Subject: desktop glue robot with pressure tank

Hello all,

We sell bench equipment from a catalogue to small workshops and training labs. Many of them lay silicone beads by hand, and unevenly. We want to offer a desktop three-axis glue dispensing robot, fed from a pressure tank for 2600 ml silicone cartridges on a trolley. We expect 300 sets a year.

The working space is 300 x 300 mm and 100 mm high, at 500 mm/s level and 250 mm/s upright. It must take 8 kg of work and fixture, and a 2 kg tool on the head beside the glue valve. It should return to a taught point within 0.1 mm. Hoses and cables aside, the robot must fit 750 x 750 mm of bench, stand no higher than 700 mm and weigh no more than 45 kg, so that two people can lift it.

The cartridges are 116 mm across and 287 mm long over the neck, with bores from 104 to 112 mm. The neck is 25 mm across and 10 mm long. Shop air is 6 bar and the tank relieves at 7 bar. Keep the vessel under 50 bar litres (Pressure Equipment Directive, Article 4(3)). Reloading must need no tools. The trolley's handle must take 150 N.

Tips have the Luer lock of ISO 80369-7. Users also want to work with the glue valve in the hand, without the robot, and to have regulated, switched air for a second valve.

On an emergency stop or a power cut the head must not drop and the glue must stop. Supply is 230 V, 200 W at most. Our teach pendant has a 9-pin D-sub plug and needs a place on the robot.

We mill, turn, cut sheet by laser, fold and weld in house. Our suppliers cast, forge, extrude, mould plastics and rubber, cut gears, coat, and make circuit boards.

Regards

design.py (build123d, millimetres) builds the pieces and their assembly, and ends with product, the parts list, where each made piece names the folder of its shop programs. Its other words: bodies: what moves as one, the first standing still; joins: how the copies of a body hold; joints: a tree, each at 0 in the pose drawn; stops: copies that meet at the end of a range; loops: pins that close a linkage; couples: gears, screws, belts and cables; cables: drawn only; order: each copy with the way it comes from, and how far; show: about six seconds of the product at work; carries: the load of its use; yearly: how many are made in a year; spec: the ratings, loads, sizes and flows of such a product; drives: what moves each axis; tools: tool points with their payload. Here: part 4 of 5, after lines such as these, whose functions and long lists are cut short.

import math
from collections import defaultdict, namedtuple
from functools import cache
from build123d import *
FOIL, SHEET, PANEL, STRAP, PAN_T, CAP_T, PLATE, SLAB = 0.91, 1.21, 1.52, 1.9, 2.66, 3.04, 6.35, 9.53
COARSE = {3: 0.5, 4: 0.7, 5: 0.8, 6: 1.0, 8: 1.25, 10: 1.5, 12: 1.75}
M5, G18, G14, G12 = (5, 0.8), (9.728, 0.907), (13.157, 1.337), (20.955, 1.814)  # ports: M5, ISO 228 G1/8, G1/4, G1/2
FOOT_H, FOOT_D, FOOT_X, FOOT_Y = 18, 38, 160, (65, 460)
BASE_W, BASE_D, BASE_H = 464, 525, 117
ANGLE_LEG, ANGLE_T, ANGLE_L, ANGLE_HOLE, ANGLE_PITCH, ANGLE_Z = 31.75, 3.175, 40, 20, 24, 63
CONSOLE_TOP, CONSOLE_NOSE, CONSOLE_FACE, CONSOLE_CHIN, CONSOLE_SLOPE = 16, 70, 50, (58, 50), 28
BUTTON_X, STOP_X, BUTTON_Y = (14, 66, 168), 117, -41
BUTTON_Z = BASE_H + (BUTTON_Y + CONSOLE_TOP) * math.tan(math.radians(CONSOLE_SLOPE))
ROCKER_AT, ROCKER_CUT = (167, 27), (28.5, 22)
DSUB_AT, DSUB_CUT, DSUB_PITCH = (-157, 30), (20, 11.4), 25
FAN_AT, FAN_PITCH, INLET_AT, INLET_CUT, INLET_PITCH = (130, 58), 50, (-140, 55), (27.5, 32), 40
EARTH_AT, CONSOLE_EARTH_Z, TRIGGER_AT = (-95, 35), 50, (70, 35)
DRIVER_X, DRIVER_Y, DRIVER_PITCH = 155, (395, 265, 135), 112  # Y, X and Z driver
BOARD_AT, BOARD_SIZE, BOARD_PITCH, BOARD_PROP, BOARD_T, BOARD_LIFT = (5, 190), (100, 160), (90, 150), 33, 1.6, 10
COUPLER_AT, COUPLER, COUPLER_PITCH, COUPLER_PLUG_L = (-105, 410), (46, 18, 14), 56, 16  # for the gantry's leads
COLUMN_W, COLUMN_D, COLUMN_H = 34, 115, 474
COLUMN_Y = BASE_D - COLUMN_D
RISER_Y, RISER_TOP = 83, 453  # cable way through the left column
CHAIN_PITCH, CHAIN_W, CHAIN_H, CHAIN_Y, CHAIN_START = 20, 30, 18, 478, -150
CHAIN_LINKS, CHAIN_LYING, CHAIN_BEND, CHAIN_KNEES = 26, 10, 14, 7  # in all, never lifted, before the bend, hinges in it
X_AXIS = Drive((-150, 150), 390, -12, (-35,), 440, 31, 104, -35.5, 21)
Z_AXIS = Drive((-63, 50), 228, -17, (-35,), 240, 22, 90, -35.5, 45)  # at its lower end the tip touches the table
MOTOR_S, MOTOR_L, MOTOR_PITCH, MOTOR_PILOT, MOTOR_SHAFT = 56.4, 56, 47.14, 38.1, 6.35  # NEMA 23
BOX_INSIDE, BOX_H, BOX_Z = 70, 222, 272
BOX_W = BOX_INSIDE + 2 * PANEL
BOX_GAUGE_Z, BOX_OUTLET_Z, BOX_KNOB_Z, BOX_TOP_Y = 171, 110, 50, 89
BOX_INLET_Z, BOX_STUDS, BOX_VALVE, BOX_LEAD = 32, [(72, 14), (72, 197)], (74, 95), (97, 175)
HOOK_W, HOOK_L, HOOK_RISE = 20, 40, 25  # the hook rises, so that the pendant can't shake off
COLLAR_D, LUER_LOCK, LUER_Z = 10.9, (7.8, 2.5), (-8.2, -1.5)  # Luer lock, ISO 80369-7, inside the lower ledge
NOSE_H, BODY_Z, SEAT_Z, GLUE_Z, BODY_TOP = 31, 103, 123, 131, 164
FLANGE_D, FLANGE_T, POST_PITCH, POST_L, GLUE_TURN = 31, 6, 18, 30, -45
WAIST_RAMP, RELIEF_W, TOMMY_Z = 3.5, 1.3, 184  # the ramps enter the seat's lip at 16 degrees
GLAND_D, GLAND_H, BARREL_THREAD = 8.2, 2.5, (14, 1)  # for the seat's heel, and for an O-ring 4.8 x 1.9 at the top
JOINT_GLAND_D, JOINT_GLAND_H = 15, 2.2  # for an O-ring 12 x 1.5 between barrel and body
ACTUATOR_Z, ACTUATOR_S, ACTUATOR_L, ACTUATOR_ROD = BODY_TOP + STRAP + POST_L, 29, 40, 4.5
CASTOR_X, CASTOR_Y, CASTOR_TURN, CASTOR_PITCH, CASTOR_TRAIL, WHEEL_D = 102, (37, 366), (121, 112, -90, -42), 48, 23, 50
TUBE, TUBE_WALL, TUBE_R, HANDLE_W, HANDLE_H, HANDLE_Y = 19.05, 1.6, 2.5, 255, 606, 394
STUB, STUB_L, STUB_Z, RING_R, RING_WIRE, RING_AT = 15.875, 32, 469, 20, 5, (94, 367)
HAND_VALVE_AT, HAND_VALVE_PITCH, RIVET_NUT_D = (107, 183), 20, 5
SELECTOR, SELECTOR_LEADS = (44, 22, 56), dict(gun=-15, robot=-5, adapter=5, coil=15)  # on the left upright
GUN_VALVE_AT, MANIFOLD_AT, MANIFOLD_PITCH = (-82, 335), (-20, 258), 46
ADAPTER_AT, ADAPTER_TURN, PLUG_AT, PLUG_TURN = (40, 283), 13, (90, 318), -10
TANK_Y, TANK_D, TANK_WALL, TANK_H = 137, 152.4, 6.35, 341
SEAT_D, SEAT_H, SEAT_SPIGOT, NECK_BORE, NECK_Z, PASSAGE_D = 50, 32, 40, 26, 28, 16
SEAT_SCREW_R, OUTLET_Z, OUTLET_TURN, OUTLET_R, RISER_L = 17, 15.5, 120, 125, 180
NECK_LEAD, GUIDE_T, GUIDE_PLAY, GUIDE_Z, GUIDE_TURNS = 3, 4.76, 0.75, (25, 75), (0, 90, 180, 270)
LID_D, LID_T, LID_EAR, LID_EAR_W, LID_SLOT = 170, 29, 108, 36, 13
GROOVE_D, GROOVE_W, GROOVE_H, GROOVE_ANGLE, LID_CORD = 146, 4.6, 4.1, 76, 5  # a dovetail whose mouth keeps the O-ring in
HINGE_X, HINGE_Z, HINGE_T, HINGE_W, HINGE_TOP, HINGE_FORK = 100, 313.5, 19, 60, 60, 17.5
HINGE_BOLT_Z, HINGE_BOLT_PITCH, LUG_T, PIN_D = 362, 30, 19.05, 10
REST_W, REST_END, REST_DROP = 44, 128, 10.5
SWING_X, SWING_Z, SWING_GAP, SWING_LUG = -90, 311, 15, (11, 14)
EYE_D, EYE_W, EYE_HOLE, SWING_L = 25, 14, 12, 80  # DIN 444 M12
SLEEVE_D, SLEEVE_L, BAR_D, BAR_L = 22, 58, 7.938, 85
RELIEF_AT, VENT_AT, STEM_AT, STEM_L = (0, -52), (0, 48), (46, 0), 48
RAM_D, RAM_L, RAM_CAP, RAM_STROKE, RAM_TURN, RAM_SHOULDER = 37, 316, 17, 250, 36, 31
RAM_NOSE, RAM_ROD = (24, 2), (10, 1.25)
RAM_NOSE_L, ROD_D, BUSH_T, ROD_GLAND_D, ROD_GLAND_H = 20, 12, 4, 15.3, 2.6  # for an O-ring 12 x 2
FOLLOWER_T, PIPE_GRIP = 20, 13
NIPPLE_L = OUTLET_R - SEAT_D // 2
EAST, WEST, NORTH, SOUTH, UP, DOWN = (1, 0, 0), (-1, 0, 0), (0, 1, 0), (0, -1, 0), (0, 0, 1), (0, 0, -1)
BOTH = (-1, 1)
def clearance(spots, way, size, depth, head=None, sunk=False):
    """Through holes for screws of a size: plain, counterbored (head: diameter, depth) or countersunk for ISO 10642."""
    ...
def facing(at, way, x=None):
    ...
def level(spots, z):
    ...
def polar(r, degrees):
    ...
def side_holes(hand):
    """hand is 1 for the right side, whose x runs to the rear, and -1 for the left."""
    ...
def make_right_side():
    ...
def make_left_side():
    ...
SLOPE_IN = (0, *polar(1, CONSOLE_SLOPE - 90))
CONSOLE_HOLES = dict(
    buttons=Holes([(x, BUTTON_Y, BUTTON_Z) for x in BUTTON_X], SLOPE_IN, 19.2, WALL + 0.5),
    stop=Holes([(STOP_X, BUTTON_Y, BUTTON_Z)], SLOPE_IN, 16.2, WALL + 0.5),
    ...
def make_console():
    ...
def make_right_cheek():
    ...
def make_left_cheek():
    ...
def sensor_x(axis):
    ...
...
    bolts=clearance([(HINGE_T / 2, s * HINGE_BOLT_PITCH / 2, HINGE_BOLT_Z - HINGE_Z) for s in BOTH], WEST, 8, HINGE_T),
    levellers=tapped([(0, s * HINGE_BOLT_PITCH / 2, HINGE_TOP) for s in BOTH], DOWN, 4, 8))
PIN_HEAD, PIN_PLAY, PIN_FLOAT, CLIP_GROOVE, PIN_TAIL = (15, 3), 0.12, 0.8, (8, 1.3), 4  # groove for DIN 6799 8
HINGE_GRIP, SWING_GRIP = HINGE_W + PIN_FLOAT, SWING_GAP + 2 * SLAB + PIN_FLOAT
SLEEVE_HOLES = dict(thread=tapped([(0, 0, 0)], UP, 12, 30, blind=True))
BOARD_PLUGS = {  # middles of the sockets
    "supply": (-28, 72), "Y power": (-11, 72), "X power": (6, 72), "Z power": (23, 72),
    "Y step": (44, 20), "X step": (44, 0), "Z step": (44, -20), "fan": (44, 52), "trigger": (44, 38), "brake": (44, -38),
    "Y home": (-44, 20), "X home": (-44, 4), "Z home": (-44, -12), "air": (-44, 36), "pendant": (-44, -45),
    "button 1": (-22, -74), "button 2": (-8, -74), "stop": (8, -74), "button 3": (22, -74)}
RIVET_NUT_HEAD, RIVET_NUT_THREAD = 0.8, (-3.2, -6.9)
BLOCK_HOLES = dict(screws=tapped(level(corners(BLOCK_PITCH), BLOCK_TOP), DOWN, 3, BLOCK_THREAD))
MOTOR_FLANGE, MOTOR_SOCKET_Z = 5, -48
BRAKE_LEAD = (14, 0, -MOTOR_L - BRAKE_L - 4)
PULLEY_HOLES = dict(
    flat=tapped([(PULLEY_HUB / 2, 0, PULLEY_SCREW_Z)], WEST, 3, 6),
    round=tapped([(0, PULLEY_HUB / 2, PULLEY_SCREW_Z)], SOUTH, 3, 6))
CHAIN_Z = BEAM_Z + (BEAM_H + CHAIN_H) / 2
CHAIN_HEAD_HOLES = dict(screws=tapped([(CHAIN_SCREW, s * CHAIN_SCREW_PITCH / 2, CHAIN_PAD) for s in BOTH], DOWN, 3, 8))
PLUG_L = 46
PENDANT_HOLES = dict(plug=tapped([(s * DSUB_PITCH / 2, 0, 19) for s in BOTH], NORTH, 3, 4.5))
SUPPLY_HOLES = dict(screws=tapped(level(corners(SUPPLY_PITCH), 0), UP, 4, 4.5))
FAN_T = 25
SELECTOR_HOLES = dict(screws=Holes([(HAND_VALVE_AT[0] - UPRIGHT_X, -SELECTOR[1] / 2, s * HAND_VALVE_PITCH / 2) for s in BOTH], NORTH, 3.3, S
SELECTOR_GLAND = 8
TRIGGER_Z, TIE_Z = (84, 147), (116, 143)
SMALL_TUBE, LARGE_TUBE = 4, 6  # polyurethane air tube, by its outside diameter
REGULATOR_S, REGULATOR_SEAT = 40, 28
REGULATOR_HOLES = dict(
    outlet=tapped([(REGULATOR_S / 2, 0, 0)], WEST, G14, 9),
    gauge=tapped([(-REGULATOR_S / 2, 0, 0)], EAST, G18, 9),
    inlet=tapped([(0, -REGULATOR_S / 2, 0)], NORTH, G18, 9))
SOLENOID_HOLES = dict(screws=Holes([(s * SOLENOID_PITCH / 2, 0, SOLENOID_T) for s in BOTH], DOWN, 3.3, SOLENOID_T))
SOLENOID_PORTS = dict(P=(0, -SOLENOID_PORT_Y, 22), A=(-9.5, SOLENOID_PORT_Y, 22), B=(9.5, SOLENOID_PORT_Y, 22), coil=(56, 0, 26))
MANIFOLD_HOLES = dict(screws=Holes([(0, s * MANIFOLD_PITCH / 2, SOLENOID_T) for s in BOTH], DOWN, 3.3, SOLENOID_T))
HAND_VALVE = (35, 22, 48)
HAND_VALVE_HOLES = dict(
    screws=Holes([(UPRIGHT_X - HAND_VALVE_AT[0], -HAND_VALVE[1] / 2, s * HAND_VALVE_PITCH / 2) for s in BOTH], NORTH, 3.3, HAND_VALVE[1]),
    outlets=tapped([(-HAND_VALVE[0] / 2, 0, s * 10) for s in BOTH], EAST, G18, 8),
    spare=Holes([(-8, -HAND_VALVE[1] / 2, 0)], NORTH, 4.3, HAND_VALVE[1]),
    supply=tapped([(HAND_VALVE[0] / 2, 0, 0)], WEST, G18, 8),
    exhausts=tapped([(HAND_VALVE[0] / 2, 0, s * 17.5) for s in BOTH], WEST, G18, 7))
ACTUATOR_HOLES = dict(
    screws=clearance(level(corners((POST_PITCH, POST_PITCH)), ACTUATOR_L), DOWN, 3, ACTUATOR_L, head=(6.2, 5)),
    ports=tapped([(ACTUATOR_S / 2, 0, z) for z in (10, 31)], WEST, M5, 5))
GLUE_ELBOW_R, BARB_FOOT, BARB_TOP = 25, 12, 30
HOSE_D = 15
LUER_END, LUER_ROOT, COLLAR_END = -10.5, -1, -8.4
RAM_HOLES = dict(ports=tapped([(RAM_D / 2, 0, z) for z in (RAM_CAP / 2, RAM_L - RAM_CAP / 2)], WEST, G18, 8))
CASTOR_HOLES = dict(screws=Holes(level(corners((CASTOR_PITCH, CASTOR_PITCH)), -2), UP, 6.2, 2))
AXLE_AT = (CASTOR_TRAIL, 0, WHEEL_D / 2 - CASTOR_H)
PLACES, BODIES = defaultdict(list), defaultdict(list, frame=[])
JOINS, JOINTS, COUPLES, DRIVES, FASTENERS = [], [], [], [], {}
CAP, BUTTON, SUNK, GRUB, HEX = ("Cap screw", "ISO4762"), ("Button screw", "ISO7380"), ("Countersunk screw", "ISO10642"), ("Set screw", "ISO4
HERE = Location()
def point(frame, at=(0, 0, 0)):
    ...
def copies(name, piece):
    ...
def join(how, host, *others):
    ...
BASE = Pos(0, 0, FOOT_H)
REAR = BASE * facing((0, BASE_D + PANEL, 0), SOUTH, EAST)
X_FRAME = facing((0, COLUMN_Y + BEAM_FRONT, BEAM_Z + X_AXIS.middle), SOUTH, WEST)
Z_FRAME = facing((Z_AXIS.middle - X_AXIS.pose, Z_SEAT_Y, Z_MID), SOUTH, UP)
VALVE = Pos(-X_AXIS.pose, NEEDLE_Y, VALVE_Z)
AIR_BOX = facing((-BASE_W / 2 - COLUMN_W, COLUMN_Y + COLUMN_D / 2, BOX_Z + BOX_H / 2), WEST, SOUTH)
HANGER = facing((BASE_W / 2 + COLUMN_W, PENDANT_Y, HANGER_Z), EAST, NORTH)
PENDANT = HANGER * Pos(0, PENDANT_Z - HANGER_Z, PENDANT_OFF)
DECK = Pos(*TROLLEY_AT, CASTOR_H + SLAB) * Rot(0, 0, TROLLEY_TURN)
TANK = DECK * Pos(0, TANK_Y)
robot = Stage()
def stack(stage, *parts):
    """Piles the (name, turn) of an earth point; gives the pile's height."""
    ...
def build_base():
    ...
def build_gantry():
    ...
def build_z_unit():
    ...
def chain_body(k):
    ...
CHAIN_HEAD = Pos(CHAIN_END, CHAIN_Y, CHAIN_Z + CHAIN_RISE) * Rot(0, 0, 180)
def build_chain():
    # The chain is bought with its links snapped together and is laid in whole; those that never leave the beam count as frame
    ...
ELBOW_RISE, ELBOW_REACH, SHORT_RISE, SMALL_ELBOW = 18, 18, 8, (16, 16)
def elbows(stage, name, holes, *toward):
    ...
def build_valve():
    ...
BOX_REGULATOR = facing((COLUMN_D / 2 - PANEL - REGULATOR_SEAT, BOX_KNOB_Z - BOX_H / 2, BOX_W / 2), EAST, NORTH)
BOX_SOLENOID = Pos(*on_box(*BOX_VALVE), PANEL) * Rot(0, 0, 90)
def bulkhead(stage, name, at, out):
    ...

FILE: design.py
def build_air_box():
    # The box feeds a syringe or a second valve; with the tank's gun in the holder, its inlet and both outlets carry no hose.
    box = robot.at(AIR_BOX)
    tray = box.aside()
    tray.put("Air box tray")
    regulator = tray.aside(BOX_REGULATOR)
    regulator.unit("Regulator body", "Regulator bonnet")
    elbows(regulator, "Elbow G1_4", REGULATOR_HOLES["outlet"], NORTH)
    elbows(regulator, "Small elbow G1_8", REGULATOR_HOLES["gauge"], NORTH)
    elbows(regulator, "Small short elbow", REGULATOR_HOLES["inlet"], DOWN)
    tray.take("box regulator", regulator, path=[(-44, 0, 0), (0, 0, 80)])
    tray.at(BOX_REGULATOR).put("Regulator nut", Pos(0, 0, REGULATOR_SEAT + PANEL), travel=50)
    gauge = tray.at(facing((*on_box(0, BOX_GAUGE_Z), BOX_W / 2), EAST, DOWN))
    gauge.unit("Panel gauge", ("Panel gauge dial", Pos(0, 0, 1)))
    gauge.put("Gauge nut", Pos(0, 0, -PANEL - 5), way=DOWN)
    bulkhead(tray, "Outlet bulkhead", (*on_box(0, BOX_OUTLET_Z), BOX_W / 2), EAST)
    bulkhead(tray, "Bulkhead", (*on_box(COLUMN_D, BOX_INLET_Z), BOX_W / 2), WEST)
    box.take("air box", tray)
    box.put("Box standoff", *[Pos(at) for at in BOX_TRAY_HOLES["studs"].spots], travel=80)
    join("press", "Left column-1", *box.put("Grommet", Pos(BOX_TRAY_HOLES["lead"].spots[0]), travel=80))
    box.put("Solenoid valve", BOX_SOLENOID, travel=80)
    box.at(BOX_SOLENOID).screws(CAP, 3, 25, SOLENOID_HOLES["screws"], travel=80)
    cover = box.aside(Pos(0, 0, BOX_W) * Rot(180, 0, 0))
    cover.put("Air box cover")
    bulkhead(cover, "Bulkhead", BOX_COVER_HOLES["outlet"].spots[0], SOUTH)
    box.take("air box cover", cover, travel=80)
    box.at(Pos(0, 0, BOX_W) * Rot(180, 0, 0)).screws(BUTTON, 4, 8, BOX_COVER_HOLES["screws"])


def close_base():
    """The gantry's plug, the drivers and the board's fuse are reached from behind, while the robot stands on its feet."""
    rear = robot.aside(REAR)
    rear.put("Rear panel")
    rear.put("Fan", Pos(*FAN_AT, PANEL))
    rear.screws(CAP, 4, 30, REAR_HOLES["fan"])
    rear.put("Nut M4", *[Pos(x, y, PANEL + FAN_T) for x, y, _ in REAR_HOLES["fan"].spots])
    rear.put("Mains inlet", facing((*INLET_AT, 0), DOWN, WEST), way=DOWN)
    rear.screws(BUTTON, 3, 10, REAR_HOLES["inlet"], lift=3)
    rear.put("Nut M3", *[Pos(x, y, PANEL) for x, y, _ in REAR_HOLES["inlet"].spots])
    rear.screws(BUTTON, 4, 16, REAR_HOLES["earth"])
    stack(rear.at(Pos(*EARTH_AT, PANEL)), ("Nut M4", 0), ("Earth tag", 180), ("Toothed washer", 0), ("Nut M4", 0), ("Earth tag", 90), ("Earth tag", 0), ("Toothed washer", 0), ("Nut M4", 0))
    rear.put("Trigger connector", facing((*TRIGGER_AT, 0), DOWN), way=DOWN)
    rear.put("Panel nut M12", Pos(*TRIGGER_AT, PANEL))
    robot.take("rear panel", rear, way=NORTH, travel=50)
    robot.at(REAR).screws(BUTTON, 4, 10, REAR_HOLES["sides"])
    robot.at(REAR).screws(BUTTON, 3, 8, REAR_HOLES["cover"])


def build_pendant():
    hanger = robot.at(HANGER)
    hook, = hanger.put("Pendant hanger")
    hanger.screws(BUTTON, 4, 8, HANGER_HOLES["screws"], travel=70)
    pendant = robot.at(PENDANT)
    _, bumper, *_ = pendant.unit("Pendant back", "Pendant bumper", "Pendant case", "Pendant screen", "Pendant keys", way=(0, *polar(1, 90 - HOOK_RISE)), travel=70)
    pendant.put("Pendant plug", facing((0, 0, 19), SOUTH, EAST), way=SOUTH)
    join("linked", hook, bumper)  # the eye hangs on an open hook and lifts off


def build_trolley():
    deck, under = robot.at(DECK), robot.at(DECK * Pos(0, 0, -SLAB))
    plate, = under.put("Trolley deck")
    posts = [deck.put(name, Pos(hand * UPRIGHT_X, HANDLE_Y))[0] for name, hand in (("Right upright", 1), ("Left upright", -1))]
    top, = deck.put("Top tube", facing((-HANDLE_W / 2, HANDLE_Y, HANDLE_H - TUBE / 2), EAST, UP))
    stub, = deck.put("Ring stub", Pos(UPRIGHT_X - (TUBE + STUB_L) / 2, HANDLE_Y, STUB_Z), way=WEST)
    ring, = deck.put("Gun ring", Pos(*RING_AT, STUB_Z + (STUB + RING_WIRE) / 2) * Rot(0, 0, 270 - RING_ARC / 2))
    join("weld", plate, *posts)
    join("weld", top, *posts)
    join("weld", stub, posts[0], ring)
    for n, (x, y) in enumerate(CASTOR_SPOTS, 1):
        castor, swivel, wheel = under.at(Pos(x, y)), f"swivel {n}", f"wheel {n}"
        kind, turn = "Brake castor" if y == CASTOR_Y[1] else "Castor", Rot(0, 0, CASTOR_TURN[n - 1])
        castor.unit(kind + " plate", (kind + " fork", turn, swivel), (kind + " wheel", turn * facing(AXLE_AT, NORTH), wheel), way=DOWN)
        for u, v, z in CASTOR_HOLES["screws"].spots:  # the fitter turns the fork aside and drives each screw straight up
            way_out = [(0, 0, -8.2), (3 * u, 3 * v, 0)]
            castor.put("Washer M5", Pos(u, v, z - 1), path=way_out)
            castor.screws(BUTTON, 5, 8, clearance([(u, v, z)], UP, 5, 2), lift=1, path=way_out)
        castor.joint(swivel, "hinge", (0, 0, -10))
        castor.at(turn, swivel).joint(wheel, "hinge", AXLE_AT, NORTH)

    for post, hand in zip(posts, (1, -1)):
        join("stake", post, *deck.at(Pos(hand * UPRIGHT_X, HANDLE_Y)).put("Rivet nut", *[facing(spot, SOUTH) for spot in UPRIGHT_HOLES["rivet_nuts"].spots], way=SOUTH))
    selector = deck.at(Pos(-HAND_VALVE_AT[0], HANDLE_Y - (TUBE + SELECTOR[1]) / 2 - RIVET_NUT_HEAD, HAND_VALVE_AT[1]))
    selector.put("Selector box", way=SOUTH)
    selector.screws(CAP, 3, 30, SELECTOR_HOLES["screws"])
    valve = deck.aside(Pos(HAND_VALVE_AT[0], HANDLE_Y - (TUBE + HAND_VALVE[1]) / 2 - RIVET_NUT_HEAD, HAND_VALVE_AT[1]))
    valve.unit("Hand valve body", "Hand valve caps")
    elbows(valve, "Restrictor fitting", HAND_VALVE_HOLES["outlets"], UP, UP)
    elbows(valve, "Silencer", HAND_VALVE_HOLES["exhausts"], NORTH, NORTH)
    elbows(valve, "Short elbow", HAND_VALVE_HOLES["supply"], (0, *polar(1, 235)))
    deck.take("hand valve", valve, way=SOUTH)
    robot.at(valve.frame).screws(CAP, 3, 30, HAND_VALVE_HOLES["screws"])
    for name, at, holes in (("Solenoid valve", GUN_VALVE_AT, SOLENOID_HOLES), ("Manifold", MANIFOLD_AT, MANIFOLD_HOLES)):
        deck.put(name, Pos(at))
        deck.at(Pos(at)).screws(CAP, 3, 25, holes["screws"])
    join("rests", plate, *deck.put("Mains adapter", Pos(ADAPTER_AT) * Rot(0, 0, ADAPTER_TURN)), *deck.put("Mains plug", Pos(PLUG_AT) * Rot(0, 0, PLUG_TURN)))


OUTLET = Rot(0, 0, OUTLET_TURN) * Pos(OUTLET_R, 0, OUTLET_Z)
AIR_PLUG_AT = (276, 64, 72)
LID_OPEN, BOLT_DOWN, NUT_LOOSE, NUT_OFF = 92, 181, 720, 4500


def pivot(stage, name, at, way, grip):
    pin = stage.at(facing(Vector(at) - Vector(way) * (grip - PIN_FLOAT) / 2, way, DOWN))
    pin.put(name, way=DOWN, travel=grip + 20)
    pin.put("E-clip", Pos(0, 0, grip + 0.15), way=WEST, travel=14)


def build_tank():
    tank, vessel = robot.at(TANK), robot.aside(TANK)
    seat, = vessel.put("Cartridge seat")
    floor, = vessel.put("Tank floor", Pos(0, 0, SEAT_H))
    join("weld", floor, *vessel.put("Cartridge guide", *[Rot(0, 0, turn) * facing((0, GUIDE_T / 2, SEAT_H + SLAB), SOUTH, EAST) for turn in GUIDE_TURNS]))
    shell, = vessel.put("Tank shell", travel=130)
    rest, = vessel.put("Lid rest", Pos(0, 0, HINGE_Z - REST_DROP - PLATE), way=EAST)
    lug, = vessel.put("Hinge lug", facing((HINGE_X, LUG_T / 2, HINGE_Z), SOUTH, EAST))
    ears = vessel.put("Swing lug", *[facing((SWING_X, y, SWING_Z), SOUTH, EAST) for y in (-SWING_GAP / 2, SWING_GAP / 2 + SLAB)], way=WEST)
    join("weld", floor, seat)
    join("weld", shell, floor, rest, lug, *ears)
    join("weld", rest, lug)
    pipe = vessel.at(OUTLET)
    pipe.put("Outlet nipple", facing((-PIPE_GRIP, 0, 0), WEST), way=EAST, travel=80)
    pipe.put("Pipe elbow", way=EAST)
    pipe.put("Riser pipe", Pos(0, 0, PIPE_GRIP))
    pipe.put("Hose tail", Pos(0, 0, RISER_L))
    tank.take("tank", vessel, travel=60)
    robot.at(DECK * Pos(0, 0, -SLAB)).screws(CAP, 6, 20, DECK_HOLES["tank"])
    tank.put("Neck seal", Pos(0, 0, NECK_Z), travel=TANK_H)
    tank.put("Cartridge", travel=TANK_H)

    lid = tank.aside(Pos(0, 0, TANK_H), "lid")
    lid.put("Tank lid")
    lid.put("Lid seal", Pos(0, 0, GROOVE_H / 2), way=DOWN)
    top = lid.at(Pos(0, 0, LID_T))
    top.put("Rod seal", Pos(0, 0, -BUSH_FLOOR - ROD_GLAND_H / 2))
    top.put("Rod bush", Pos(0, 0, -BUSH_FLOOR))
    ram = top.at(Rot(0, 0, RAM_TURN))
    _, caps, rod = ram.unit("Ram barrel", "Ram caps", ("Ram rod", HERE, "ram"), travel=70)
    ram.put("Follower", Pos(0, 0, -RAM_SHOULDER - FOLLOWER_T), body="ram", way=DOWN)
    elbows(ram, "Elbow G1_8", RAM_HOLES["ports"], NORTH, DOWN)
    top.at(Pos(RELIEF_AT)).unit("Relief valve", "Relief cap")
    top.at(Pos(VENT_AT)).unit("Vent valve", "Vent lever")
    top.put("Regulator stem", Pos(STEM_AT))
    regulator = top.at(facing((*STEM_AT, STEM_L + REGULATOR_S / 2), EAST, DOWN))
    regulator.unit("Tank regulator body", "Tank regulator bonnet", way=WEST)
    elbows(regulator, "Straight fitting", REGULATOR_HOLES["inlet"], UP)
    top.at(Pos(*STEM_AT, STEM_L + REGULATOR_S)).unit("Tank gauge stem", "Tank gauge", ("Tank gauge dial", Pos(0, 0, 29)))
    hinge = lid.at(Pos(HINGE_X, 0, HINGE_Z - TANK_H))
    hinge.put("Hinge block", way=EAST)
    hinge.put("Washer M8", *[facing(spot, EAST) for spot in HINGE_BLOCK_HOLES["bolts"].spots], way=EAST)
    hinge.screws(HEX, 8, 35, HINGE_BLOCK_HOLES["bolts"], lift=1.6)
    hinge.screws(CAP, 4, 10, HINGE_BLOCK_HOLES["levellers"], lift=HINGE_BOLT_Z + 4 + 10 - HINGE_Z - HINGE_TOP, travel=20)
    tank.take("lid", lid, travel=60)
    pivot(tank, "Hinge pin", (HINGE_X, 0, HINGE_Z), NORTH, HINGE_GRIP)

    bolt = tank.at(Pos(SWING_X, 0, SWING_Z), "swing bolt")
    bolt.put("Eye bolt", way=WEST)
    pivot(tank, "Swing pin", (SWING_X, 0, SWING_Z), SOUTH, SWING_GRIP)
    seated = (0, 0, TANK_H + LID_T - SWING_Z)
    handle = bolt.aside(Pos(seated), "clamp nut")
    nut, = handle.put("Clamp nut")
    join("weld", nut, *handle.put("Clamp bar", facing((0, 0, SLEEVE_L + BAR_D / 2), NORTH)))
    bolt.take("T-handle", handle)
    robot.put("Air plug", facing(AIR_PLUG_AT, DOWN), way=SOUTH)

    tank.joint("swing bolt", "hinge", (SWING_X, 0, SWING_Z), SOUTH, range=[0, BOLT_DOWN], after={"clamp nut": NUT_LOOSE}, holds_by=[nut, "Tank lid-1"])
    bolt.joint("clamp nut", "screw", seated, pitch=COARSE[12], range=[0, NUT_OFF], comes_out=True)
    tank.joint("lid", "hinge", (HINGE_X, 0, HINGE_Z), NORTH, range=[0, LID_OPEN], after={"clamp nut": NUT_LOOSE, "swing bolt": BOLT_DOWN}, holds_by="hand")
    top.joint("ram", "slide", axis=DOWN, range=[0, RAM_STROKE])
    # The restrictors in both of its lines hold the ram to about 50 mm/s. The hand valve moves it, not the controller
    DRIVES.append({"joint": "ram", "by": [caps, rod], "rated": 400, "peak": 480, "speed": 50})  # 32 mm bore at 5 and 6 bar


for build in (build_base, build_gantry, build_z_unit, build_chain, build_valve, build_air_box, close_base, build_pendant, build_trolley, build_tank):
    build()


# ================================================================ list of pieces
ALLOY, PROFILE, ALU_SHEET, STEEL, STEEL_SHEET, STAINLESS = "aluminium 6061-T6", "aluminium 6063-T6", "aluminium 5052-H32", "mild steel S235", "steel DC01", "stainless steel 303"
SILVER, WHITE, GREY, ZINC, BLACK, ORANGE, RED = "anodised aluminium", "white paint", "#9da0a5 paint", "zinc steel", "black plastic", "#e8701e plastic", "#d8222c plastic"


def threads(*tables):
    return [{"male": False, "d": h.d, "pitch": h.pitch, "from": list(spot), "to": list(Vector(spot) + Vector(h.way) * h.depth)}
            for table in tables for h in table.values() if h.pitch for spot in h.spots]


def thread(size, start, end, male=True):
    """A single thread, between two points or two heights on the z axis."""
    d, pitch = size if isinstance(size, tuple) else (size, COARSE[size])
    start, end = (list(at) if isinstance(at, tuple) else [0, 0, at] for at in (start, end))
    return [{"male": male, "d": d, "pitch": pitch, "from": start, "to": end}]


def made(material, finish, planned=()):
    return {"material": material, "finish": finish, **({"threads": planned} if planned else {})}


def bought(name, material, finish, grams, listed=(), **words):
    return {"bought": name, "grams": grams, **made(material, finish, listed), **words}


MADE = {
    "Right side": made(PROFILE, SILVER, threads(side_holes(1))),
    "Left side": made(PROFILE, SILVER, threads(side_holes(-1))),
    "Console": made(PROFILE, SILVER, threads(CONSOLE_HOLES)),
    "Right cheek": made(ALU_SHEET, SILVER),
    "Left cheek": made(ALU_SHEET, SILVER),
    "Corner angle": made(PROFILE, "aluminium"),
    "Bed plate": made(ALLOY, "aluminium", threads(BED_HOLES)),
    "Deck panel": made("stainless steel 304", "stainless steel"),
    "Bottom pan": made(STEEL_SHEET, ZINC),
    "Rear panel": made(STEEL_SHEET, ZINC),
    "Belt clamp": made(ALLOY, "aluminium", threads(CLAMP_HOLES)),
    "Belt gib": made("stainless steel 304", "stainless steel"),
    "End stop": made(ALLOY, "aluminium"),
    "Tension sled": made(STEEL, "blackened steel", threads(SLED_HOLES)),
    "Tension anchor": made(ALLOY, "aluminium"),
    "Idler": made(ALLOY, "aluminium"),
    "Idler axle": made(STAINLESS, "stainless steel"),
    "Home flag": made(STEEL_SHEET, ZINC),
    "Y channel": made(PROFILE, SILVER),
    "Y cover": made(PROFILE, SILVER, threads(Y_COVER_HOLES)),
    "Y end bar": made(ALLOY, "aluminium", threads(Y_BAR_HOLES)),
    "Y end plate": made(ALU_SHEET, "black paint"),
    "Y carriage": made(PROFILE, SILVER, threads(Y_CARRIAGE_HOLES)),
    "Table": made(ALLOY, SILVER, threads(TABLE_HOLES)),
    "Right column": made(PROFILE, SILVER, threads(column_holes(1))),
    "Left column": made(PROFILE, SILVER, threads(column_holes(-1))),
    "Column cap": made(ALU_SHEET, SILVER),
    "Beam": made(PROFILE, SILVER, threads(BEAM_HOLES)),
    "Motor hatch": made(ALU_SHEET, SILVER),
    "Face cover": made(ALU_SHEET, SILVER),
    "X carriage": made(PROFILE, SILVER, threads(X_CARRIAGE_HOLES)),
    "Z housing": made(PROFILE, SILVER, threads(Z_HOUSING_HOLES)),
    "Z cover": made(PROFILE, SILVER, threads(Z_COVER_HOLES)),
    "Z guard": made(STEEL_SHEET, "black paint"),
    "Z bottom plate": made(ALLOY, SILVER, threads(Z_BOTTOM_HOLES)),
    "Z top plate": made(ALLOY, SILVER, threads(Z_TOP_HOLES)),
    "Motor hood": made(PROFILE, SILVER, threads(HOOD_HOLES)),
    "Hood floor": made(ALU_SHEET, SILVER),
    "Tow bracket": made(ALU_SHEET, SILVER),
    "Z slide": made(ALLOY, SILVER, threads(Z_SLIDE_HOLES)),
    "Tool plate": made(ALLOY, SILVER, threads(TOOL_HOLES)),
    "Valve holder": made(ALLOY, SILVER, threads(HOLDER_HOLES)),
    "Valve body": made(ALLOY, SILVER, threads(BODY_HOLES) + thread(BARREL_THREAD, BODY_Z, THREAD_TOP + 1, False)),
    "Valve barrel": made(ALLOY, SILVER, threads(BARREL_HOLES) + thread(BARREL_THREAD, THREAD_TOP, BODY_Z + JOINT_GLAND_H)),
    "Valve spool": made(STAINLESS, "stainless steel", thread(4, SPOOL_TOP + SPOOL_STUD, SPOOL_TOP + RELIEF_W)),
    "Seal plate": made("stainless steel 304", "stainless steel"),
    "Air box tray": made(STEEL_SHEET, GREY),
    "Air box cover": made(STEEL_SHEET, GREY),
    "Pendant hanger": made(STEEL, ZINC),
    "Trolley deck": made(STEEL, WHITE, threads(DECK_HOLES)),
    "Right upright": made(STEEL, WHITE),
    "Left upright": made(STEEL, WHITE),
    "Top tube": made(STEEL, WHITE),
    "Ring stub": made(STEEL, WHITE),
    "Gun ring": made(STEEL, WHITE),
    "Tank shell": made(STEEL, WHITE),
    "Tank floor": made(STEEL, WHITE),
    "Cartridge guide": made(STEEL, WHITE),
    "Cartridge seat": made("stainless steel 304", "stainless steel", threads(SEAT_HOLES)),
    "Hinge lug": made(STEEL, WHITE),
    "Lid rest": made(STEEL, WHITE),
    "Swing lug": made(STEEL, WHITE),
    "Tank lid": made(ALLOY, "aluminium", threads(LID_HOLES)),
    "Hinge block": made(STEEL, WHITE, threads(HINGE_BLOCK_HOLES)),
    "Hinge pin": made("alloy steel 42CrMo4", ZINC),
    "Swing pin": made("alloy steel 42CrMo4", ZINC),
    "Clamp nut": made(STEEL, WHITE, threads(SLEEVE_HOLES)),
    "Clamp bar": made(STEEL, WHITE),
    "Rod bush": made("acetal (POM)", "white plastic"),
    "Follower": made("acetal (POM)", "white plastic", thread(RAM_ROD, FOLLOWER_T, 0, False)),
    "Motion board": made("FR4", "green plastic")}

MOTOR = "stepper motor NEMA 23, 1.2 N m, 24 V 2.8 A, 1.8 degrees"
BRAKE_MOTOR = MOTOR + ", with spring-applied brake 1 N m, 24 V 8 W"
GANTRY_PLUG = "keyed and latched connector pair, 20 poles, 6 A, with mounting ears"
CHAIN = "cable drag chain 15 x 24, pitch 20, with end brackets"
MAINS_SWITCH = "lit double-pole rocker switch 31 x 25, 250 V 16 A"
TEACH = "teach pendant with LCD and keypad, 24 V 2 W, RS-232"
REGULATOR = "relieving air pressure regulator, 0.05 to 0.8 MPa, ports G1/4 and G1/8"
HAND = "push-pull 5/2 air valve G1/8"
ACTUATOR = "compact air cylinder 16 x 5, double acting"
RAM = "round air cylinder 32 x 250, double acting, with tail eye and end lock at the tail"
RELIEF, VENT = "safety relief valve G1/4, 0.7 MPa", "mini ball valve G1/4 with silencer"
BRASS, NICKEL, NYLON, HOSE = "brass C360", "chrome", "PA6", "#e6eaf2 plastic"
SOCKET_JACKS = [((s * DSUB_PITCH / 2, 0, 0), (s * DSUB_PITCH / 2, 0, -5), (s * DSUB_PITCH / 2, 0, 6), (s * DSUB_PITCH / 2, 0, 1.5)) for s in BOTH]
FINE_12 = (12, 1)
BOUGHT = {
    "Nut M3": {"bought": "ISO4032 M3"},
    "Nut M4": {"bought": "ISO4032 M4"},
    "Lock nut M5": {"bought": "ISO7040 M5"},
    "Rivet nut": bought("blind rivet nut M3, flat head, sheet 0.5-2, steel", STEEL, ZINC, 0.9, thread(3, *RIVET_NUT_THREAD, False), set=True),
    "Toothed washer": bought("toothed lock washer DIN 6798 A 4.3", "spring steel", ZINC, 0.1),
    "Grommet": bought("push-in rubber grommet for an 8 mm hole", "rubber", "black rubber", 0.3),
    "Large grommet": bought("push-in rubber grommet for a 22 mm hole", "rubber", "black rubber", 1),
    "Cable sleeve": bought("flanged rubber cable sleeve 22 x 25", "rubber", "black rubber", 2),
    "Washer M5": {"bought": "ISO7089 M5"},
    "Washer M8": {"bought": "ISO7089 M8"},
    "E-clip": {"bought": "DIN6799 8"},
    "Dowel 4x8": {"bought": "ISO2338 4x8"},
    "Dowel 4x12": {"bought": "ISO2338 4x12"},
    "Bearing inner ring": {"bought": "BEARING 686"},
    "Bearing outer ring": {"bought": "BEARING 686"},
    "Spool seal": {"bought": "ORING 4.8x1.9", "material": "rubber FKM"},
    "Seat seal": bought("flanged spring-energised PTFE lip seal 5 x 8.2 x 2.5", "PTFE", "white plastic", 0.3, flexible=True),
    "Barrel seal": {"bought": "ORING 12x1.5", "material": "rubber FKM"},
    "Rod seal": {"bought": "ORING 12x2", "material": "rubber NBR"},
    "Lid seal": {"bought": "ORING 141x5", "material": "rubber NBR"},
    "Neck seal": bought("flat seal 18 x 25.6 x 4", "rubber FKM", "black rubber", 1),
    "Slot nut": bought("T-slot nut M6 with sprung ball, slot 8", STEEL, ZINC, 9, thread(6, 1.5, -5, False)),
    "Eye bolt": bought("swing eye bolt DIN 444 M12 x 80", STEEL, ZINC, 100, thread(12, SWING_L, SWING_L - 30)),
    "Board standoff": bought("hexagon standoff M3 x 10, tapped through", BRASS, "brass", 1.6, thread(3, 0, BOARD_LIFT, False)),
    "Valve post": bought("hexagon standoff M3 x 30, male-female", STAINLESS, "stainless steel", 6, thread(3, 0, -8) + thread(3, POST_L, POST_L - 8, False)),
    "Box standoff": bought("hexagon standoff M4 x 70, male-female", STEEL, ZINC, 23, thread(4, 0, -6) + thread(4, BOX_INSIDE, BOX_INSIDE - 8, False)),
    "Hole plug 12": bought("snap-in hole plug 12", NYLON, BLACK, 0.5),
    "Hole plug 10": bought("snap-in hole plug 10", NYLON, BLACK, 0.4),
    "Foot": bought("rubber foot 38 x 18 with steel washer", "rubber", "black rubber", 20),
    **{f"Rail {axis.rail_l}": bought(f"miniature profile rail 15 x {axis.rail_l} with two blocks", "stainless steel 420", "stainless steel", axis.rail_l) for axis in (X_AXIS, Z_AXIS)},
    **{f"Rail block {axis.rail_l}": bought(f"miniature profile rail 15 x {axis.rail_l} with two blocks", "stainless steel 420", "stainless steel", 60, threads(BLOCK_HOLES))
       for axis in (X_AXIS, Z_AXIS)},
    "Motor stator": bought(MOTOR, STEEL, "black paint", 520),
    "Motor rotor": bought(MOTOR, STEEL, "stainless steel", 180),
    "Brake motor stator": bought(BRAKE_MOTOR, STEEL, "black paint", 870),
    "Brake motor rotor": bought(BRAKE_MOTOR, STEEL, "stainless steel", 200),
    "Motor pulley": bought("timing pulley HTD 3M, 20 teeth, bore 6.35", ALLOY, "aluminium", 11, threads(PULLEY_HOLES)),
    "Belt 840": bought("timing belt HTD 840-3M-9", "rubber", "black rubber", 19, flexible=True),
    "Belt 516": bought("timing belt HTD 516-3M-9", "rubber", "black rubber", 12, flexible=True),
    "Home sensor": bought("slotted photo sensor, NPN, 24 V 15 mA", "PC", BLACK, 2),
    "Buffer": bought("self-adhesive rubber buffer strip 6 x 6, 32 long, 80 Shore A", "rubber", "black rubber", 1.5),
    "Chain link": bought(CHAIN, NYLON, BLACK, 3),
    "Chain foot": bought(CHAIN, NYLON, BLACK, 4),
    "Chain head": bought(CHAIN, NYLON, BLACK, 8, threads(CHAIN_HEAD_HOLES)),
    "Push button": bought("metal push button 19 mm, momentary, 24 V 2 A", STAINLESS, NICKEL, 25, thread((19, 1), 0, -16)),
    "Button nut": bought("panel nut M19 x 1", BRASS, NICKEL, 3, thread((19, 1), 0, 3, False)),
    "Stop button": bought("emergency stop button 16 mm, latching, 2 NC, 24 V 3 A", "PC", RED, 20, thread((16, 1), 0, -12)),
    "Stop collar": bought("emergency stop legend ring 16 x 40", "PC", "#f2c200 plastic", 1.3),
    "Stop nut": bought("panel nut M16 x 1", BRASS, NICKEL, 3, thread((16, 1), 0, 3, False)),
    "Mains switch": bought(MAINS_SWITCH, NYLON, BLACK, 13),
    "Mains rocker": bought(MAINS_SWITCH, "PC", RED, 2),
    "Pendant socket": bought("D-sub socket, 9 pins, with screw locks", STEEL, ZINC, 9, [t for a, b, c, d in SOCKET_JACKS for t in thread(3, a, b) + thread(3, c, d, False)]),
    "Pendant plug": bought("moulded D-sub plug, 9 pins, of the pendant cable", "PVC", ORANGE, 20, [t for at, *_ in SOCKET_JACKS for t in thread(3, at, (at[0], 0, -3.5))]),
    "Pendant back": bought(TEACH, "ABS", BLACK, 60),
    "Pendant bumper": bought(TEACH, "ABS", ORANGE, 160),
    "Pendant case": bought(TEACH, "ABS", "#26272a plastic", 150, threads(PENDANT_HOLES)),
    "Pendant screen": bought(TEACH, "glass", "#0b0d0e plastic", 13),
    "Pendant keys": bought(TEACH, "PC", "#cfe2f5 plastic", 9),
    "Power supply": bought("enclosed power supply 230 V to 24 V 14.6 A 350 W", ALLOY, "aluminium", 760, threads(SUPPLY_HOLES)),
    "Stepper driver": bought("microstep driver 20 to 50 V, 4.2 A peak", ALLOY, "black paint", 280),
    "Fan": bought("fan 60 x 25, 24 V 2 W", "PBT-GF30", BLACK, 55),
    "Mains inlet": bought("IEC C14 inlet with fuse T 3.15 A, 250 V", NYLON, BLACK, 22),
    "Earth tag": bought("ring terminal M4", "copper", ZINC, 0.6),
    "Trigger connector": bought("circular connector GX12, 2 pins, socket with plug", "zinc", NICKEL, 20, thread(FINE_12, 0, -9)),
    "Panel nut M12": bought("panel nut M12 x 1", BRASS, NICKEL, 2, thread(FINE_12, 0, 3, False)),
    "Gantry socket": bought(GANTRY_PLUG, NYLON, "white plastic", 14),
    "Gantry plug": bought(GANTRY_PLUG, NYLON, "white plastic", 11),
    "Selector box": bought("switch box with a double-pole changeover toggle 24 V 2 A, terminals and four glands", "ABS", BLACK, 45),
    "Mains adapter": bought("mains adapter 230 V to 24 V 1 A, class II", "ABS", BLACK, 190),
    "Mains plug": bought("moulded two-pin mains plug of the adapter's cord", "PVC", BLACK, 18),
    "Trigger switch": bought("gun trigger switch 24 V 1 A", "ABS", BLACK, 14),
    "Trigger key": bought("gun trigger switch 24 V 1 A", "ABS", RED, 0.6),
    "Cable tie": bought("cable tie 2.5 x 150", NYLON, "white plastic", 0.4, flexible=True),
    "Elbow M5": bought("push-in elbow M5 for 4 mm tube", "PBT-GF30", "white plastic", 4, thread(M5, 0, -4)),
    "Elbow G1_8": bought("push-in elbow G1/8 for 6 mm tube", "PBT-GF30", "white plastic", 10, thread(G18, 0, -7)),
    "Short elbow": bought("push-in banjo elbow G1/8 for 6 mm tube", "PBT-GF30", "white plastic", 8, thread(G18, 0, -7)),
    "Small elbow G1_8": bought("push-in elbow G1/8 for 4 mm tube", "PBT-GF30", "white plastic", 9, thread(G18, 0, -7)),
    "Small short elbow": bought("push-in banjo elbow G1/8 for 4 mm tube", "PBT-GF30", "white plastic", 7, thread(G18, 0, -7)),
    "Elbow G1_4": bought("push-in elbow G1/4 for 4 mm tube", "PBT-GF30", "white plastic", 13, thread(G14, 0, -7)),
    "Straight fitting": bought("push-in fitting G1/8", BRASS, NICKEL, 10, thread(G18, 0, -7)),
    "Restrictor fitting": bought("push-in fitting G1/8 with a 0.6 mm restrictor", BRASS, NICKEL, 10, thread(G18, 0, -7)),
    "Silencer": bought("flat silencer G1/8", BRASS, "brass", 7, thread(G18, 0, -6)),
    "Bulkhead": bought("push-in bulkhead union M12 x 1", BRASS, NICKEL, 18, thread(FINE_12, 0, -9)),

    "Outlet bulkhead": bought("quick-connect air outlet M12 x 1", NYLON, BLACK, 8, thread(FINE_12, 0, -9)),
    "Regulator body": bought(REGULATOR, "aluminium A380", "#a9aba0 paint", 110, threads(REGULATOR_HOLES)),
    "Regulator bonnet": bought(REGULATOR, "acetal (POM)", "#3c4044 plastic", 55, thread((30, 1.5), REGULATOR_SEAT, 39)),
    "Tank regulator body": bought(REGULATOR + ", in line", "aluminium A380", "#a9aba0 paint", 110, threads(REGULATOR_HOLES)),
    "Tank regulator bonnet": bought(REGULATOR + ", in line", "acetal (POM)", BLACK, 55),
    "Regulator nut": bought("ring nut M30 x 1.5", "acetal (POM)", "#3c4044 plastic", 4, thread((30, 1.5), 0, 8, False)),
    "Tank gauge": bought("pressure gauge 40, 1 MPa, G1/8 at the back", STEEL, "black paint", 45),
    "Tank gauge stem": bought("pressure gauge 40, 1 MPa, G1/8 at the back", BRASS, "brass", 17, thread(G18, 0, -8)),
    "Tank gauge dial": bought("pressure gauge 40, 1 MPa, G1/8 at the back", ALLOY, WHITE, 3),
    "Panel gauge": bought("flush pressure gauge 40, 1 MPa", STEEL, "#3a3a3c paint", 65, thread((41, 1), 0, -12)),
    "Panel gauge dial": bought("flush pressure gauge 40, 1 MPa", ALLOY, WHITE, 3),
    "Gauge nut": bought("ring nut M41 x 1", NYLON, BLACK, 3, thread((41, 1), 0, 5, False)),
    "Solenoid valve": bought("5/2 solenoid valve 24 V 3 W, spring return, with fittings, silencers and a flywheel diode in its plug", ALLOY, "aluminium", 150),
    "Manifold": bought("push-in air manifold for 6 mm tube, one inlet, three outlets, one of them reduced to 4 mm", "PBT-GF30", "white plastic", 30),
    "Hand valve body": bought(HAND, ALLOY, "#d9d8d0 paint", 90, threads(HAND_VALVE_HOLES)),
    "Hand valve caps": bought(HAND, NYLON, BLACK, 22),
    "Valve cylinder": bought(ACTUATOR, ALLOY, "aluminium", 65, threads(ACTUATOR_HOLES)),
    "Valve piston": bought(ACTUATOR, STAINLESS, NICKEL, 16, thread(4, -ACTUATOR_ROD, 9 - ACTUATOR_ROD, False)),
    "Glue elbow": bought("hose elbow G1/8 with a barb for 9.5 mm hose", BRASS, "brass", 28, thread(G18, (5, 0, 0), (14, 0, 0))),
    "Hose end": bought("glue hose 15 x 9.5, the length that lies on the barb", "TPU", HOSE, 2),  # one hose with its cable, stretched over the barb's ribs
    "Hose clip": bought("worm-drive hose clip 10 to 16", "stainless steel 304", "stainless steel", 7),
    "Needle adapter": bought("Luer lock needle adapter G1/8", STAINLESS, NICKEL, 34, thread(G18, NOSE_H, NOSE_H + 7) + thread(LUER_LOCK, COLLAR_END, LUER_ROOT, False)),
    "Dispensing tip": bought("tapered dispensing tip 18 G, Luer lock", "PP", "#bfe0f2 plastic", 0.6, thread(LUER_LOCK, *LUER_Z)),
    "Ram barrel": bought(RAM, ALLOY, SILVER, 190),
    "Ram caps": bought(RAM, ALLOY, "black paint", 140, threads(RAM_HOLES) + thread(RAM_NOSE, 0, -20)),
    "Ram rod": bought(RAM, "steel C45", NICKEL, 340, thread(RAM_ROD, -RAM_SHOULDER, -RAM_SHOULDER - FOLLOWER_T)),
    "Regulator stem": bought("pipe union G1/4", BRASS, "brass", 70, thread(G14, 0, -10) + thread(G14, STEM_L, STEM_L + 8)),
    "Relief valve": bought(RELIEF, BRASS, "brass", 24, thread(G14, 0, -9)),
    "Relief cap": bought(RELIEF, ALLOY, "#d8222c paint", 9),
    "Vent valve": bought(VENT, BRASS, "brass", 60, thread(G14, 0, -9)),
    "Vent lever": bought(VENT, NYLON, RED, 1.5),
    "Cartridge": bought("silicone cartridge 2600 ml", "HDPE", "white plastic", 210, prop=True),
    "Outlet nipple": bought("barrel nipple G1/2 x 100", "stainless steel 304", "stainless steel", 130, thread(G12, 0, 16) + thread(G12, NIPPLE_L, NIPPLE_L - 16)),
    "Riser pipe": bought("barrel nipple G1/2 x 180", "stainless steel 304", "stainless steel", 235, thread(G12, 0, 16) + thread(G12, RISER_L, RISER_L - 16)),
    "Pipe elbow": bought("pipe elbow G1/2", "stainless steel 304", "stainless steel", 110, thread(G12, (-26, 0, 0), (-PIPE_GRIP, 0, 0), False) + thread(G12, 26, PIPE_GRIP, False)),
    "Hose tail": bought("crimped hose fitting G1/2", "stainless steel 304", "stainless steel", 90, thread(G12, 0, PIPE_GRIP, False)),
    "Air plug": bought("air coupler plug for 6 mm tube", STEEL, NICKEL, 25),
    **{f"{kind} {part}": bought(f"{name} 50 mm, plate 60 x 60, 40 kg", material, finish, grams)
       for kind, name in (("Castor", "swivel castor"), ("Brake castor", "swivel castor with brake"))
       for part, material, finish, grams in (("plate", STEEL, ZINC, 90), ("fork", STEEL, WHITE, 110), ("wheel", "PP", BLACK, 45))}}

# ================================================================ cables and hoses
CABLES = []
CLEAR_TUBE, SHEATH = "#eef0f2 plastic", "black rubber"


def on(frame, *spots, body="frame"):
    return [(body, Vector(point(frame, spot))) for spot in spots]


def wire(d, finish, way):
    """Laid in straight runs; each corner is rounded to a little over three diameters."""
    legs = [(b - a).normalized() for (_, a), (_, b) in zip(way, way[1:])]
    through = [(*way[0], legs[0])]
    for (body, corner), before, after in zip(way[1:], legs, legs[1:]):
        back = 3.2 * d * math.tan(math.radians(before.get_angle(after) / 2))
        through += [(body, corner - before * back, before), (body, corner + after * back, after)] if back > 0.5 else [(body, corner, before)]
    lay(d, finish, [*through, (*way[-1], legs[-1])])


def hose(d, finish, way):
    """Hanging in a smooth curve; its second and its last but one point give the directions of the fittings."""
    spots = [at for _, at in way]
    legs = [(b - a).normalized() for a, b in zip(spots, spots[1:])]
    middle = [(*stop, (before + after).normalized()) for stop, before, after in zip(way[2:-2], legs[1:], legs[2:])]
    lay(d, finish, [(*way[0], legs[0]), *middle, (*way[-1], legs[-1])])


def lay(d, finish, through):
    CABLES.append({"d": d, "finish": finish, "through": [[body, [round(c, 2) for c in at], [round(c, 3) for c in way]] for body, at, way in through]})


def plug(name, high):
    """From a socket of the motion board straight up to a height in the base."""
    x, y = (a + b for a, b in zip(BOARD_AT, BOARD_PLUGS[name]))
    return on(BASE, (x, y, PAN_T + BOARD_LIFT + BOARD_T), (x, y, high))


def mouth(name, n, out=14, body="frame"):
    """From the opening of a fitting's n-th copy straight outward."""
    at, way = {"Elbow M5": ((SMALL_ELBOW[1], 0, SMALL_ELBOW[0]), EAST), "Short elbow": ((ELBOW_REACH, 0, SHORT_RISE), EAST), "Straight fitting": ((0, 0, 12), UP),
               "Restrictor fitting": ((0, 0, 12), UP), "Small short elbow": ((ELBOW_REACH, 0, SHORT_RISE), EAST),
               "Bulkhead": ((0, 0, -14), DOWN), "Outlet bulkhead": ((0, 0, -14), DOWN), "Pendant plug": ((0, 0, PLUG_L), UP), "Hose tail": ((0, 0, 45), UP),
               "Glue elbow": ((GLUE_ELBOW_R, 0, BARB_TOP), UP), "Air plug": ((0, 0, 0), DOWN)}.get(name, ((ELBOW_REACH, 0, ELBOW_RISE), EAST))
    return on(PLACES[name][n - 1], at, Vector(at) + Vector(way) * out, body=body)


def beside(way, turn, gap):
    """A way that is tied along a hose, turned about it from its rear side."""
    spots = [at for _, at in way]
    tangents = [(b - a).normalized() for a, b in zip(spots[:1] + spots, spots[1:] + spots[-1:])]
    rear = Vector(0.3, 1, 0.3)
    return [(body, at + (rear - t * rear.dot(t)).normalized().rotate(Axis((0, 0, 0), t), turn) * gap) for (body, at), t in zip(way, tangents)]


def up_the_column(lane, lift=0):
    """From inside the base into the left column, and up it to the hole that opens into the beam."""
    x, y = lift - (BASE_W + COLUMN_W) / 2 - 2, COLUMN_Y + RISER_Y + lane
    return on(BASE, (-190 + lane, y, ANGLE_Z + lift), (x, y, ANGLE_Z + lift), (x, y, RISER_TOP - lift))


def through_the_chain(lane, riser, lift=0):
    """From the top of the left column through the beam's slot and the chain to the motor hood's notch."""
    y = COLUMN_Y + RISER_Y + riser
    links = [stop for k, link in enumerate(PLACES["Chain link"]) if k >= CHAIN_LYING - 1 for stop in on(link, (CHAIN_PITCH / 2, lane, 0), body=chain_body(k))]
    return [*on(HERE, (-212, y, FOOT_H + RISER_TOP - lift), (-200, CHAIN_Y + lane, CHAIN_Z)), *links, *on(CHAIN_HEAD, (28, -lane, 0), (66 + lane, -lane, 3), body="head")]


def lay_mains():
    for lane, finish in ((-1, "#7a4a2b plastic"), (1, "#2356a8 plastic")):  # live and neutral, 1 mm2
        x, z, tab = INLET_AT[0] + 7 * lane, INLET_AT[1] + 3, ROCKER_AT[1] + 5.5 * lane
        wire(2, finish, on(BASE, (x, 497, z), (x, 450, z), (-190 + 2 * lane, 400, 72), (-190 + 2 * lane, 48 + 2 * lane, 72), (150 + 2 * lane, 48 + 2 * lane, 72),
                           (150 + 2 * lane, -16 - 2 * lane, 60), (ROCKER_AT[0], -16 - 2 * lane, tab), (ROCKER_AT[0], -26, tab)))
        wire(2, finish, on(BASE, (ROCKER_AT[0] + 9, -26, tab), (ROCKER_AT[0] + 9, -16 - 2 * lane, tab), (166 + 2 * lane, -16 - 2 * lane, 56), (166 + 2 * lane, 58 + 2 * lane, 56),
                           (-158 + 5 * lane, 58 + 2 * lane, 56), (-158 + 5 * lane, 309, 56), (-158 + 5 * lane, 309, 20.6)))

    def tag(n):
        return on(PLACES["Earth tag"][n], (15, 0, 0.4), (25, 0, 1.5))

    for way in ([*tag(1), *on(BASE, (-121, 484, 68), (INLET_AT[0], 484, 62), (INLET_AT[0], 497, 62))],
                [*tag(2), *on(BASE, (-100, 470, 50), (-143, 309, 45), (-143, 309, 20.6))],
                [*tag(3), *on(BASE, (-56, 470, 6), (-56, 50, 6)), *tag(0)[::-1]]):
        wire(2, "#9ab52a plastic", way)


def lay_base_wiring():
    wire(5, SHEATH, [*on(BASE, (-110, 309, 20.6), (-110, 309, 50)), *plug("supply", 50)[::-1]])
    feeds = {}
    for k, (name, y) in enumerate(zip("YXZ", DRIVER_Y)):
        def terminal(offset, out):
            return on(BASE, (DRIVER_X - 47 - out, y + offset, PAN_T + 20), (DRIVER_X - 47, y + offset, PAN_T + 20))
        wire(3.5, SHEATH, [*plug(name + " power", 46 + 5 * k), *on(BASE, (80, y + 14, 46 + 5 * k)), *terminal(14, 14)])
        wire(3, "grey plastic", [*plug(name + " step", 38), *on(BASE, (70, y - 32, 38)), *terminal(-32, 16)])
        feeds[name] = [*terminal(32, 15)[::-1], *on(BASE, (DRIVER_X - 62, y + 32, 60 + 7 * k))]
    for name, x, deep in (*((f"button {n}", x, 34) for n, x in enumerate(BUTTON_X, 1)), ("stop", STOP_X, 31)):
        back = facing((x, BUTTON_Y, BUTTON_Z), SLOPE_IN)
        wire(2.5, SHEATH, [*on(BASE * back, (0, 0, deep), (0, 0, 43)), *on(BASE, (x, 72, 65)), *plug(name, 34 + x / 8)[::-1]])
    wire(4, "grey plastic", [*on(BASE, (DSUB_AT[0], 9 - CONSOLE_FACE, DSUB_AT[1]), (DSUB_AT[0], -30, DSUB_AT[1]), (DSUB_AT[0], -14, 46), (DSUB_AT[0], 80, 46)), *plug("pendant", 46)[::-1]])
    wire(2.5, SHEATH, [*plug("fan", 84), *on(BASE, (FAN_AT[0] - 28, 470, 84), (FAN_AT[0] - 28, 485, 75), (FAN_AT[0] - 28, BASE_D - FAN_T, 75))])
    wire(2.5, SHEATH, [*plug("trigger", 90), *on(BASE, (TRIGGER_AT[0], 260, 90), (TRIGGER_AT[0], 440, 90), (TRIGGER_AT[0], 490, TRIGGER_AT[1]), (TRIGGER_AT[0], BASE_D - 12.5, TRIGGER_AT[1]))])

    motors = PLACES["Motor stator"] + PLACES["Brake motor stator"]

    def motor(n, out, body="frame"):
        return on(motors[n], *[(0, -MOTOR_S / 2 - 6 - s, MOTOR_SOCKET_Z) for s in (out, 0)], body=body)

    def sensor(n, hole, deep, body="frame"):
        return on(PLACES["Home sensor"][n], (hole, 0, -deep), (hole, 0, 6), (4, 0, 4), body=body)

    def coupled(d, slot, inside, high, outside):
        """A lead from the pan's electrics to the gantry's socket, and its mate from the plug onward."""
        coupler, x, z = BASE * Pos(*COUPLER_AT, PAN_T), 7 * slot - 17.5, COUPLER[2] / 2
        front, back = -COUPLER[1] / 2, COUPLER[1] / 2 + COUPLER_PLUG_L
        wire(d, SHEATH, [*inside, *on(coupler, (x, front - 55 + 6 * slot, high), (x, front - 55 + 6 * slot, z), (x, front, z))])
        wire(d, SHEATH, [*on(coupler, (x, back, z), (x, back + 10 + 5 * slot, z), (-75, back + 10 + 5 * slot, 24)), *outside])

    wire(4, SHEATH, [*feeds["Y"], *on(BASE, (58, 460, 62)), *motor(0, 17)])
    wire(2.5, SHEATH, [*plug("Y home", 60), *sensor(0, 17, 45)])
    coupled(4, 4, feeds["X"], 64, [*up_the_column(2), *motor(1, 17)])
    coupled(4, 1, feeds["Z"], 72, [*up_the_column(-3), *through_the_chain(2, 0), *on(Z_FRAME, (148.5, 20, -50), (148.5, -62, -50), body="head"), *motor(2, 28, "head")])
    coupled(2.5, 5, plug("X home", 76), 76, [*up_the_column(7), *on(X_FRAME, (160, -42, -66)), *sensor(1, 17, 30)])
    coupled(2.5, 0, plug("Z home", 88), 85, [*up_the_column(-8), *through_the_chain(-3, -5), *on(Z_FRAME, (148.5, 15, -30), (148.5, 32.5, -24), (81, 32.5, -24), body="head"),
                                             *sensor(2, Z_LEAD_X - sensor_x(Z_AXIS), 13, "head")])
    x, _, z = BRAKE_LEAD
    coupled(2.5, 3, plug("brake", 96), 92, [*up_the_column(2, 5), *through_the_chain(7, 4, 5)[:-1], *on(motors[2], (31, 0, z - 18), (x, 0, z - 18), BRAKE_LEAD, body="head")])
    y, z = COLUMN_Y + BOX_LEAD[0], BOX_Z + BOX_LEAD[1]
    coupled(2.5, 2, plug("air", 58), 56, [*on(BASE, (-190, 470, 50), (-190, 493, 56), (-257, 493, 56), (-257, 493, 125), (-252, y, 160)), *on(HERE, (-252, y, z)),
                                          *on(AIR_BOX, (*on_box(*BOX_LEAD), 45)), *port(0, "coil", 18)[::-1]])


def port(n, name, out):
    """From a port of the n-th solenoid valve straight outward."""
    x, y, z = SOLENOID_PORTS[name]
    return on(PLACES["Solenoid valve"][n], (x, y, z), (x, y, z + out))


def gland(name):
    """From below into a gland of the selector box."""
    return on(PLACES["Selector box"][0], *[(SELECTOR_LEADS[name], 0, -SELECTOR[2] / 2 - SELECTOR_GLAND - out) for out in (20, 0)])


def lay_air_box_tubes():
    hose(SMALL_TUBE, CLEAR_TUBE, [*mouth("Bulkhead", 1), *mouth("Small short elbow", 1)[::-1]])
    wire(SMALL_TUBE, CLEAR_TUBE, [*mouth("Elbow G1_4", 1), *port(0, "P", 45)[::-1]])
    wire(SMALL_TUBE, CLEAR_TUBE, [*mouth("Small elbow G1_8", 1), *on(AIR_BOX, (45, -30, 67), (30, 10, 64), (0, 25, 60), (0, 60, BOX_W / 2), (COLUMN_D / 2 - 34, 60, BOX_W / 2))])
    wire(SMALL_TUBE, CLEAR_TUBE, [*port(0, "A", 25), *mouth("Outlet bulkhead", 1, 50)[::-1]])
    wire(SMALL_TUBE, CLEAR_TUBE, [*port(0, "B", 14), *mouth("Bulkhead", 2, 40)[::-1]])


def lay_trolley_hoses():
    def manifold(k):
        return on(PLACES["Manifold"][0], (0, 13 * k, 28), (0, 13 * k, 40))

    wrapped = on(HERE, (396, 112, 431), (396, 101, 486), (395, 97, 530))
    arch = [*on(HERE, (399, 99, 599), (416, 112, 659), (459, 139, 699), (521, 167, 711), (587, 197, 700), (644, 230, 670), (682, 273, 627), (682, 336, 587),
                (629, 394, 571), (559, 415, 597), (484, 413, 637), (390, 389, 678), (309, 367, 698)), *on(HERE, (88, 305, 655), (30, 289, 575), body="slide")]
    hose(HOSE_D + 3, SHEATH, [*mouth("Hose tail", 1), *wrapped])  # the glue hose's first length lies in spiral wrap
    hose(HOSE_D, HOSE, [wrapped[2], *on(HERE, (394, 93, 574)), *arch, *mouth("Glue elbow", 1, body="slide")[::-1]])
    # B is live at rest and goes under the piston, which shuts the glue valve; A is live while the coil is on and goes over it.
    for name, n, turn, near in (("B", 1, -15, (22, 322, 585)), ("A", 2, 15, (22, 304, 618))):
        hose(SMALL_TUBE, CLEAR_TUBE, [*port(1, name, 20), *on(DECK, (-71 - 8 * n, 285, 200)), *beside(wrapped + arch, turn, 11.5)[:-1], *on(HERE, near, body="slide"), *mouth("Elbow M5", n, body="slide")[::-1]])
    hose(2.5, "#c22a45 plastic", [*on(VALVE, (22, 2, TRIGGER_Z[1]), (25, 2, 160), body="slide"), *on(HERE, (32, 277, 556), (44, 283, 622), (82, 316, 640), body="slide"),
                                  *on(HERE, (284, 400, 682), (355, 415, 668), (479, 424, 628), (609, 402, 566), (664, 345, 562), (663, 300, 599), (644, 262, 649), (592, 215, 702),
                                      (545, 180, 697), (481, 156, 695), (427, 130, 662), (404, 108, 560), (413, 116, 430)), *on(DECK, (-100, 310, 150), (-118, 350, 105)), *gland("gun")])

    hose(LARGE_TUBE, CLEAR_TUBE, [*mouth("Elbow G1_8", 2, body="lid"), *on(DECK, (38, 172, 533), (44, 192, 462), body="lid"), *on(DECK, (58, 255, 290), (59, 290, 240), (55, 345, 209)),
                                  *mouth("Restrictor fitting", 2)[::-1]])
    hose(LARGE_TUBE, CLEAR_TUBE, [*mouth("Elbow G1_8", 1, body="lid"), *on(DECK, (50, 218, 378), body="lid"), *on(DECK, (50, 255, 285), (50, 290, 232), (54, 348, 188)),
                                  *mouth("Restrictor fitting", 1)[::-1]])
    hose(LARGE_TUBE, CLEAR_TUBE, [*mouth("Straight fitting", 1, body="lid"), *on(DECK, (34, 72, 420), (26, 72, 390), (52, 104, 378), (70, 160, 383), (66, 222, 374), body="lid"),
                                  *on(DECK, (10, 245, 250)), *manifold(-1)[::-1]])
    hose(LARGE_TUBE, CLEAR_TUBE, [*mouth("Short elbow", 1), *on(DECK, (125, 330, 152), (106, 305, 175), (72, 286, 211), (40, 276, 234), (0, 272, 230), (-20, 264, 150)), *manifold(0)[::-1]])
    hose(SMALL_TUBE, CLEAR_TUBE, [*manifold(1), *on(DECK, (-51, 293, 66)), *port(1, "P", 20)[::-1]])
    coil = Pos(350, 138, 192) * Rot(0, 0, 41)
    loops = [stop for k in range(20) for stop in on(coil, Vector(*polar(92 - 4 * (k // 6), 60 * k + 20), 0).rotate(Axis.X, 90) + Vector(0, 22 - 1.1 * k, 0))]
    hose(LARGE_TUBE, CLEAR_TUBE, [*on(PLACES["Manifold"][0], (0, 28, 9), (0, 40, 9)), *on(DECK, (-28, 308, 40), (-36, 298, 100)), *loops, *on(HERE, (305, 90, 228), (271, 62, 150)), *mouth("Air plug", 1)[::-1]])


def lay_loose_cables():
    floor = [(28, -62), (169, -59), (255, 5), (275, 70), (235, 88), (196, 30), (176, -22), (140, -10), (120, 60), (160, 135), (240, 180), (290, 270)]
    hose(7, ORANGE, [*mouth("Pendant plug", 1), *on(HERE, (-128, -116, 40), (-70, -94, 19), *level(floor, 4), (285, 420, 122), (287, 463, 195)), *mouth("Pendant plug", 2)[::-1]])
    hose(3, SHEATH, [*on(PLACES["Trigger connector"][0], (0, 0, 32), (0, 0, 45)), *on(HERE, (130, 590, 10), (280, 540, 2), (335, 400, 2), (378, 342, 35)),
                     *on(DECK, (-60, 426, 5), (-70, 402, 35), (-100, 375, 80)), *gland("robot")])
    hose(3, SHEATH, [*port(1, "coil", 20), *gland("coil")])
    adapter = PLACES["Mains adapter"][0]
    hose(3, SHEATH, [*on(adapter, (0, 55, 16), (0, 65, 16), (-18, 78, 22)), *on(DECK, (-40, 368, 30), (-90, 372, 88)), *gland("adapter")])
    hank = [stop for k in range(12) for stop in on(DECK * Pos(101, 250) * Rot(0, 0, 25), (polar(25, 90 * k)[0], polar(12, 90 * k)[1], 3 + 1.1 * k))]
    hose(4, SHEATH, [*on(adapter, (0, -55, 12), (2, -65, 12)), *on(DECK, (76, 214, 5)), *hank, *on(DECK, (112, 276, 14)), *on(PLACES["Mains plug"][0], (0, -42, 8), (0, -32, 8))])


for lay_out in (lay_mains, lay_base_wiring, lay_air_box_tubes, lay_trolley_hoses, lay_loose_cables):
    lay_out()

if __name__ == "__main__":
    assembly = Compound(children=[
        *copies("Right side", make_right_side()),  # Right side
        *copies("Left side", make_left_side()),  # Left side
        *copies("Console", make_console()),  # Console
        *copies("Right cheek", make_right_cheek()),  # Right cheek
        *copies("Left cheek", make_left_cheek()),  # Left cheek
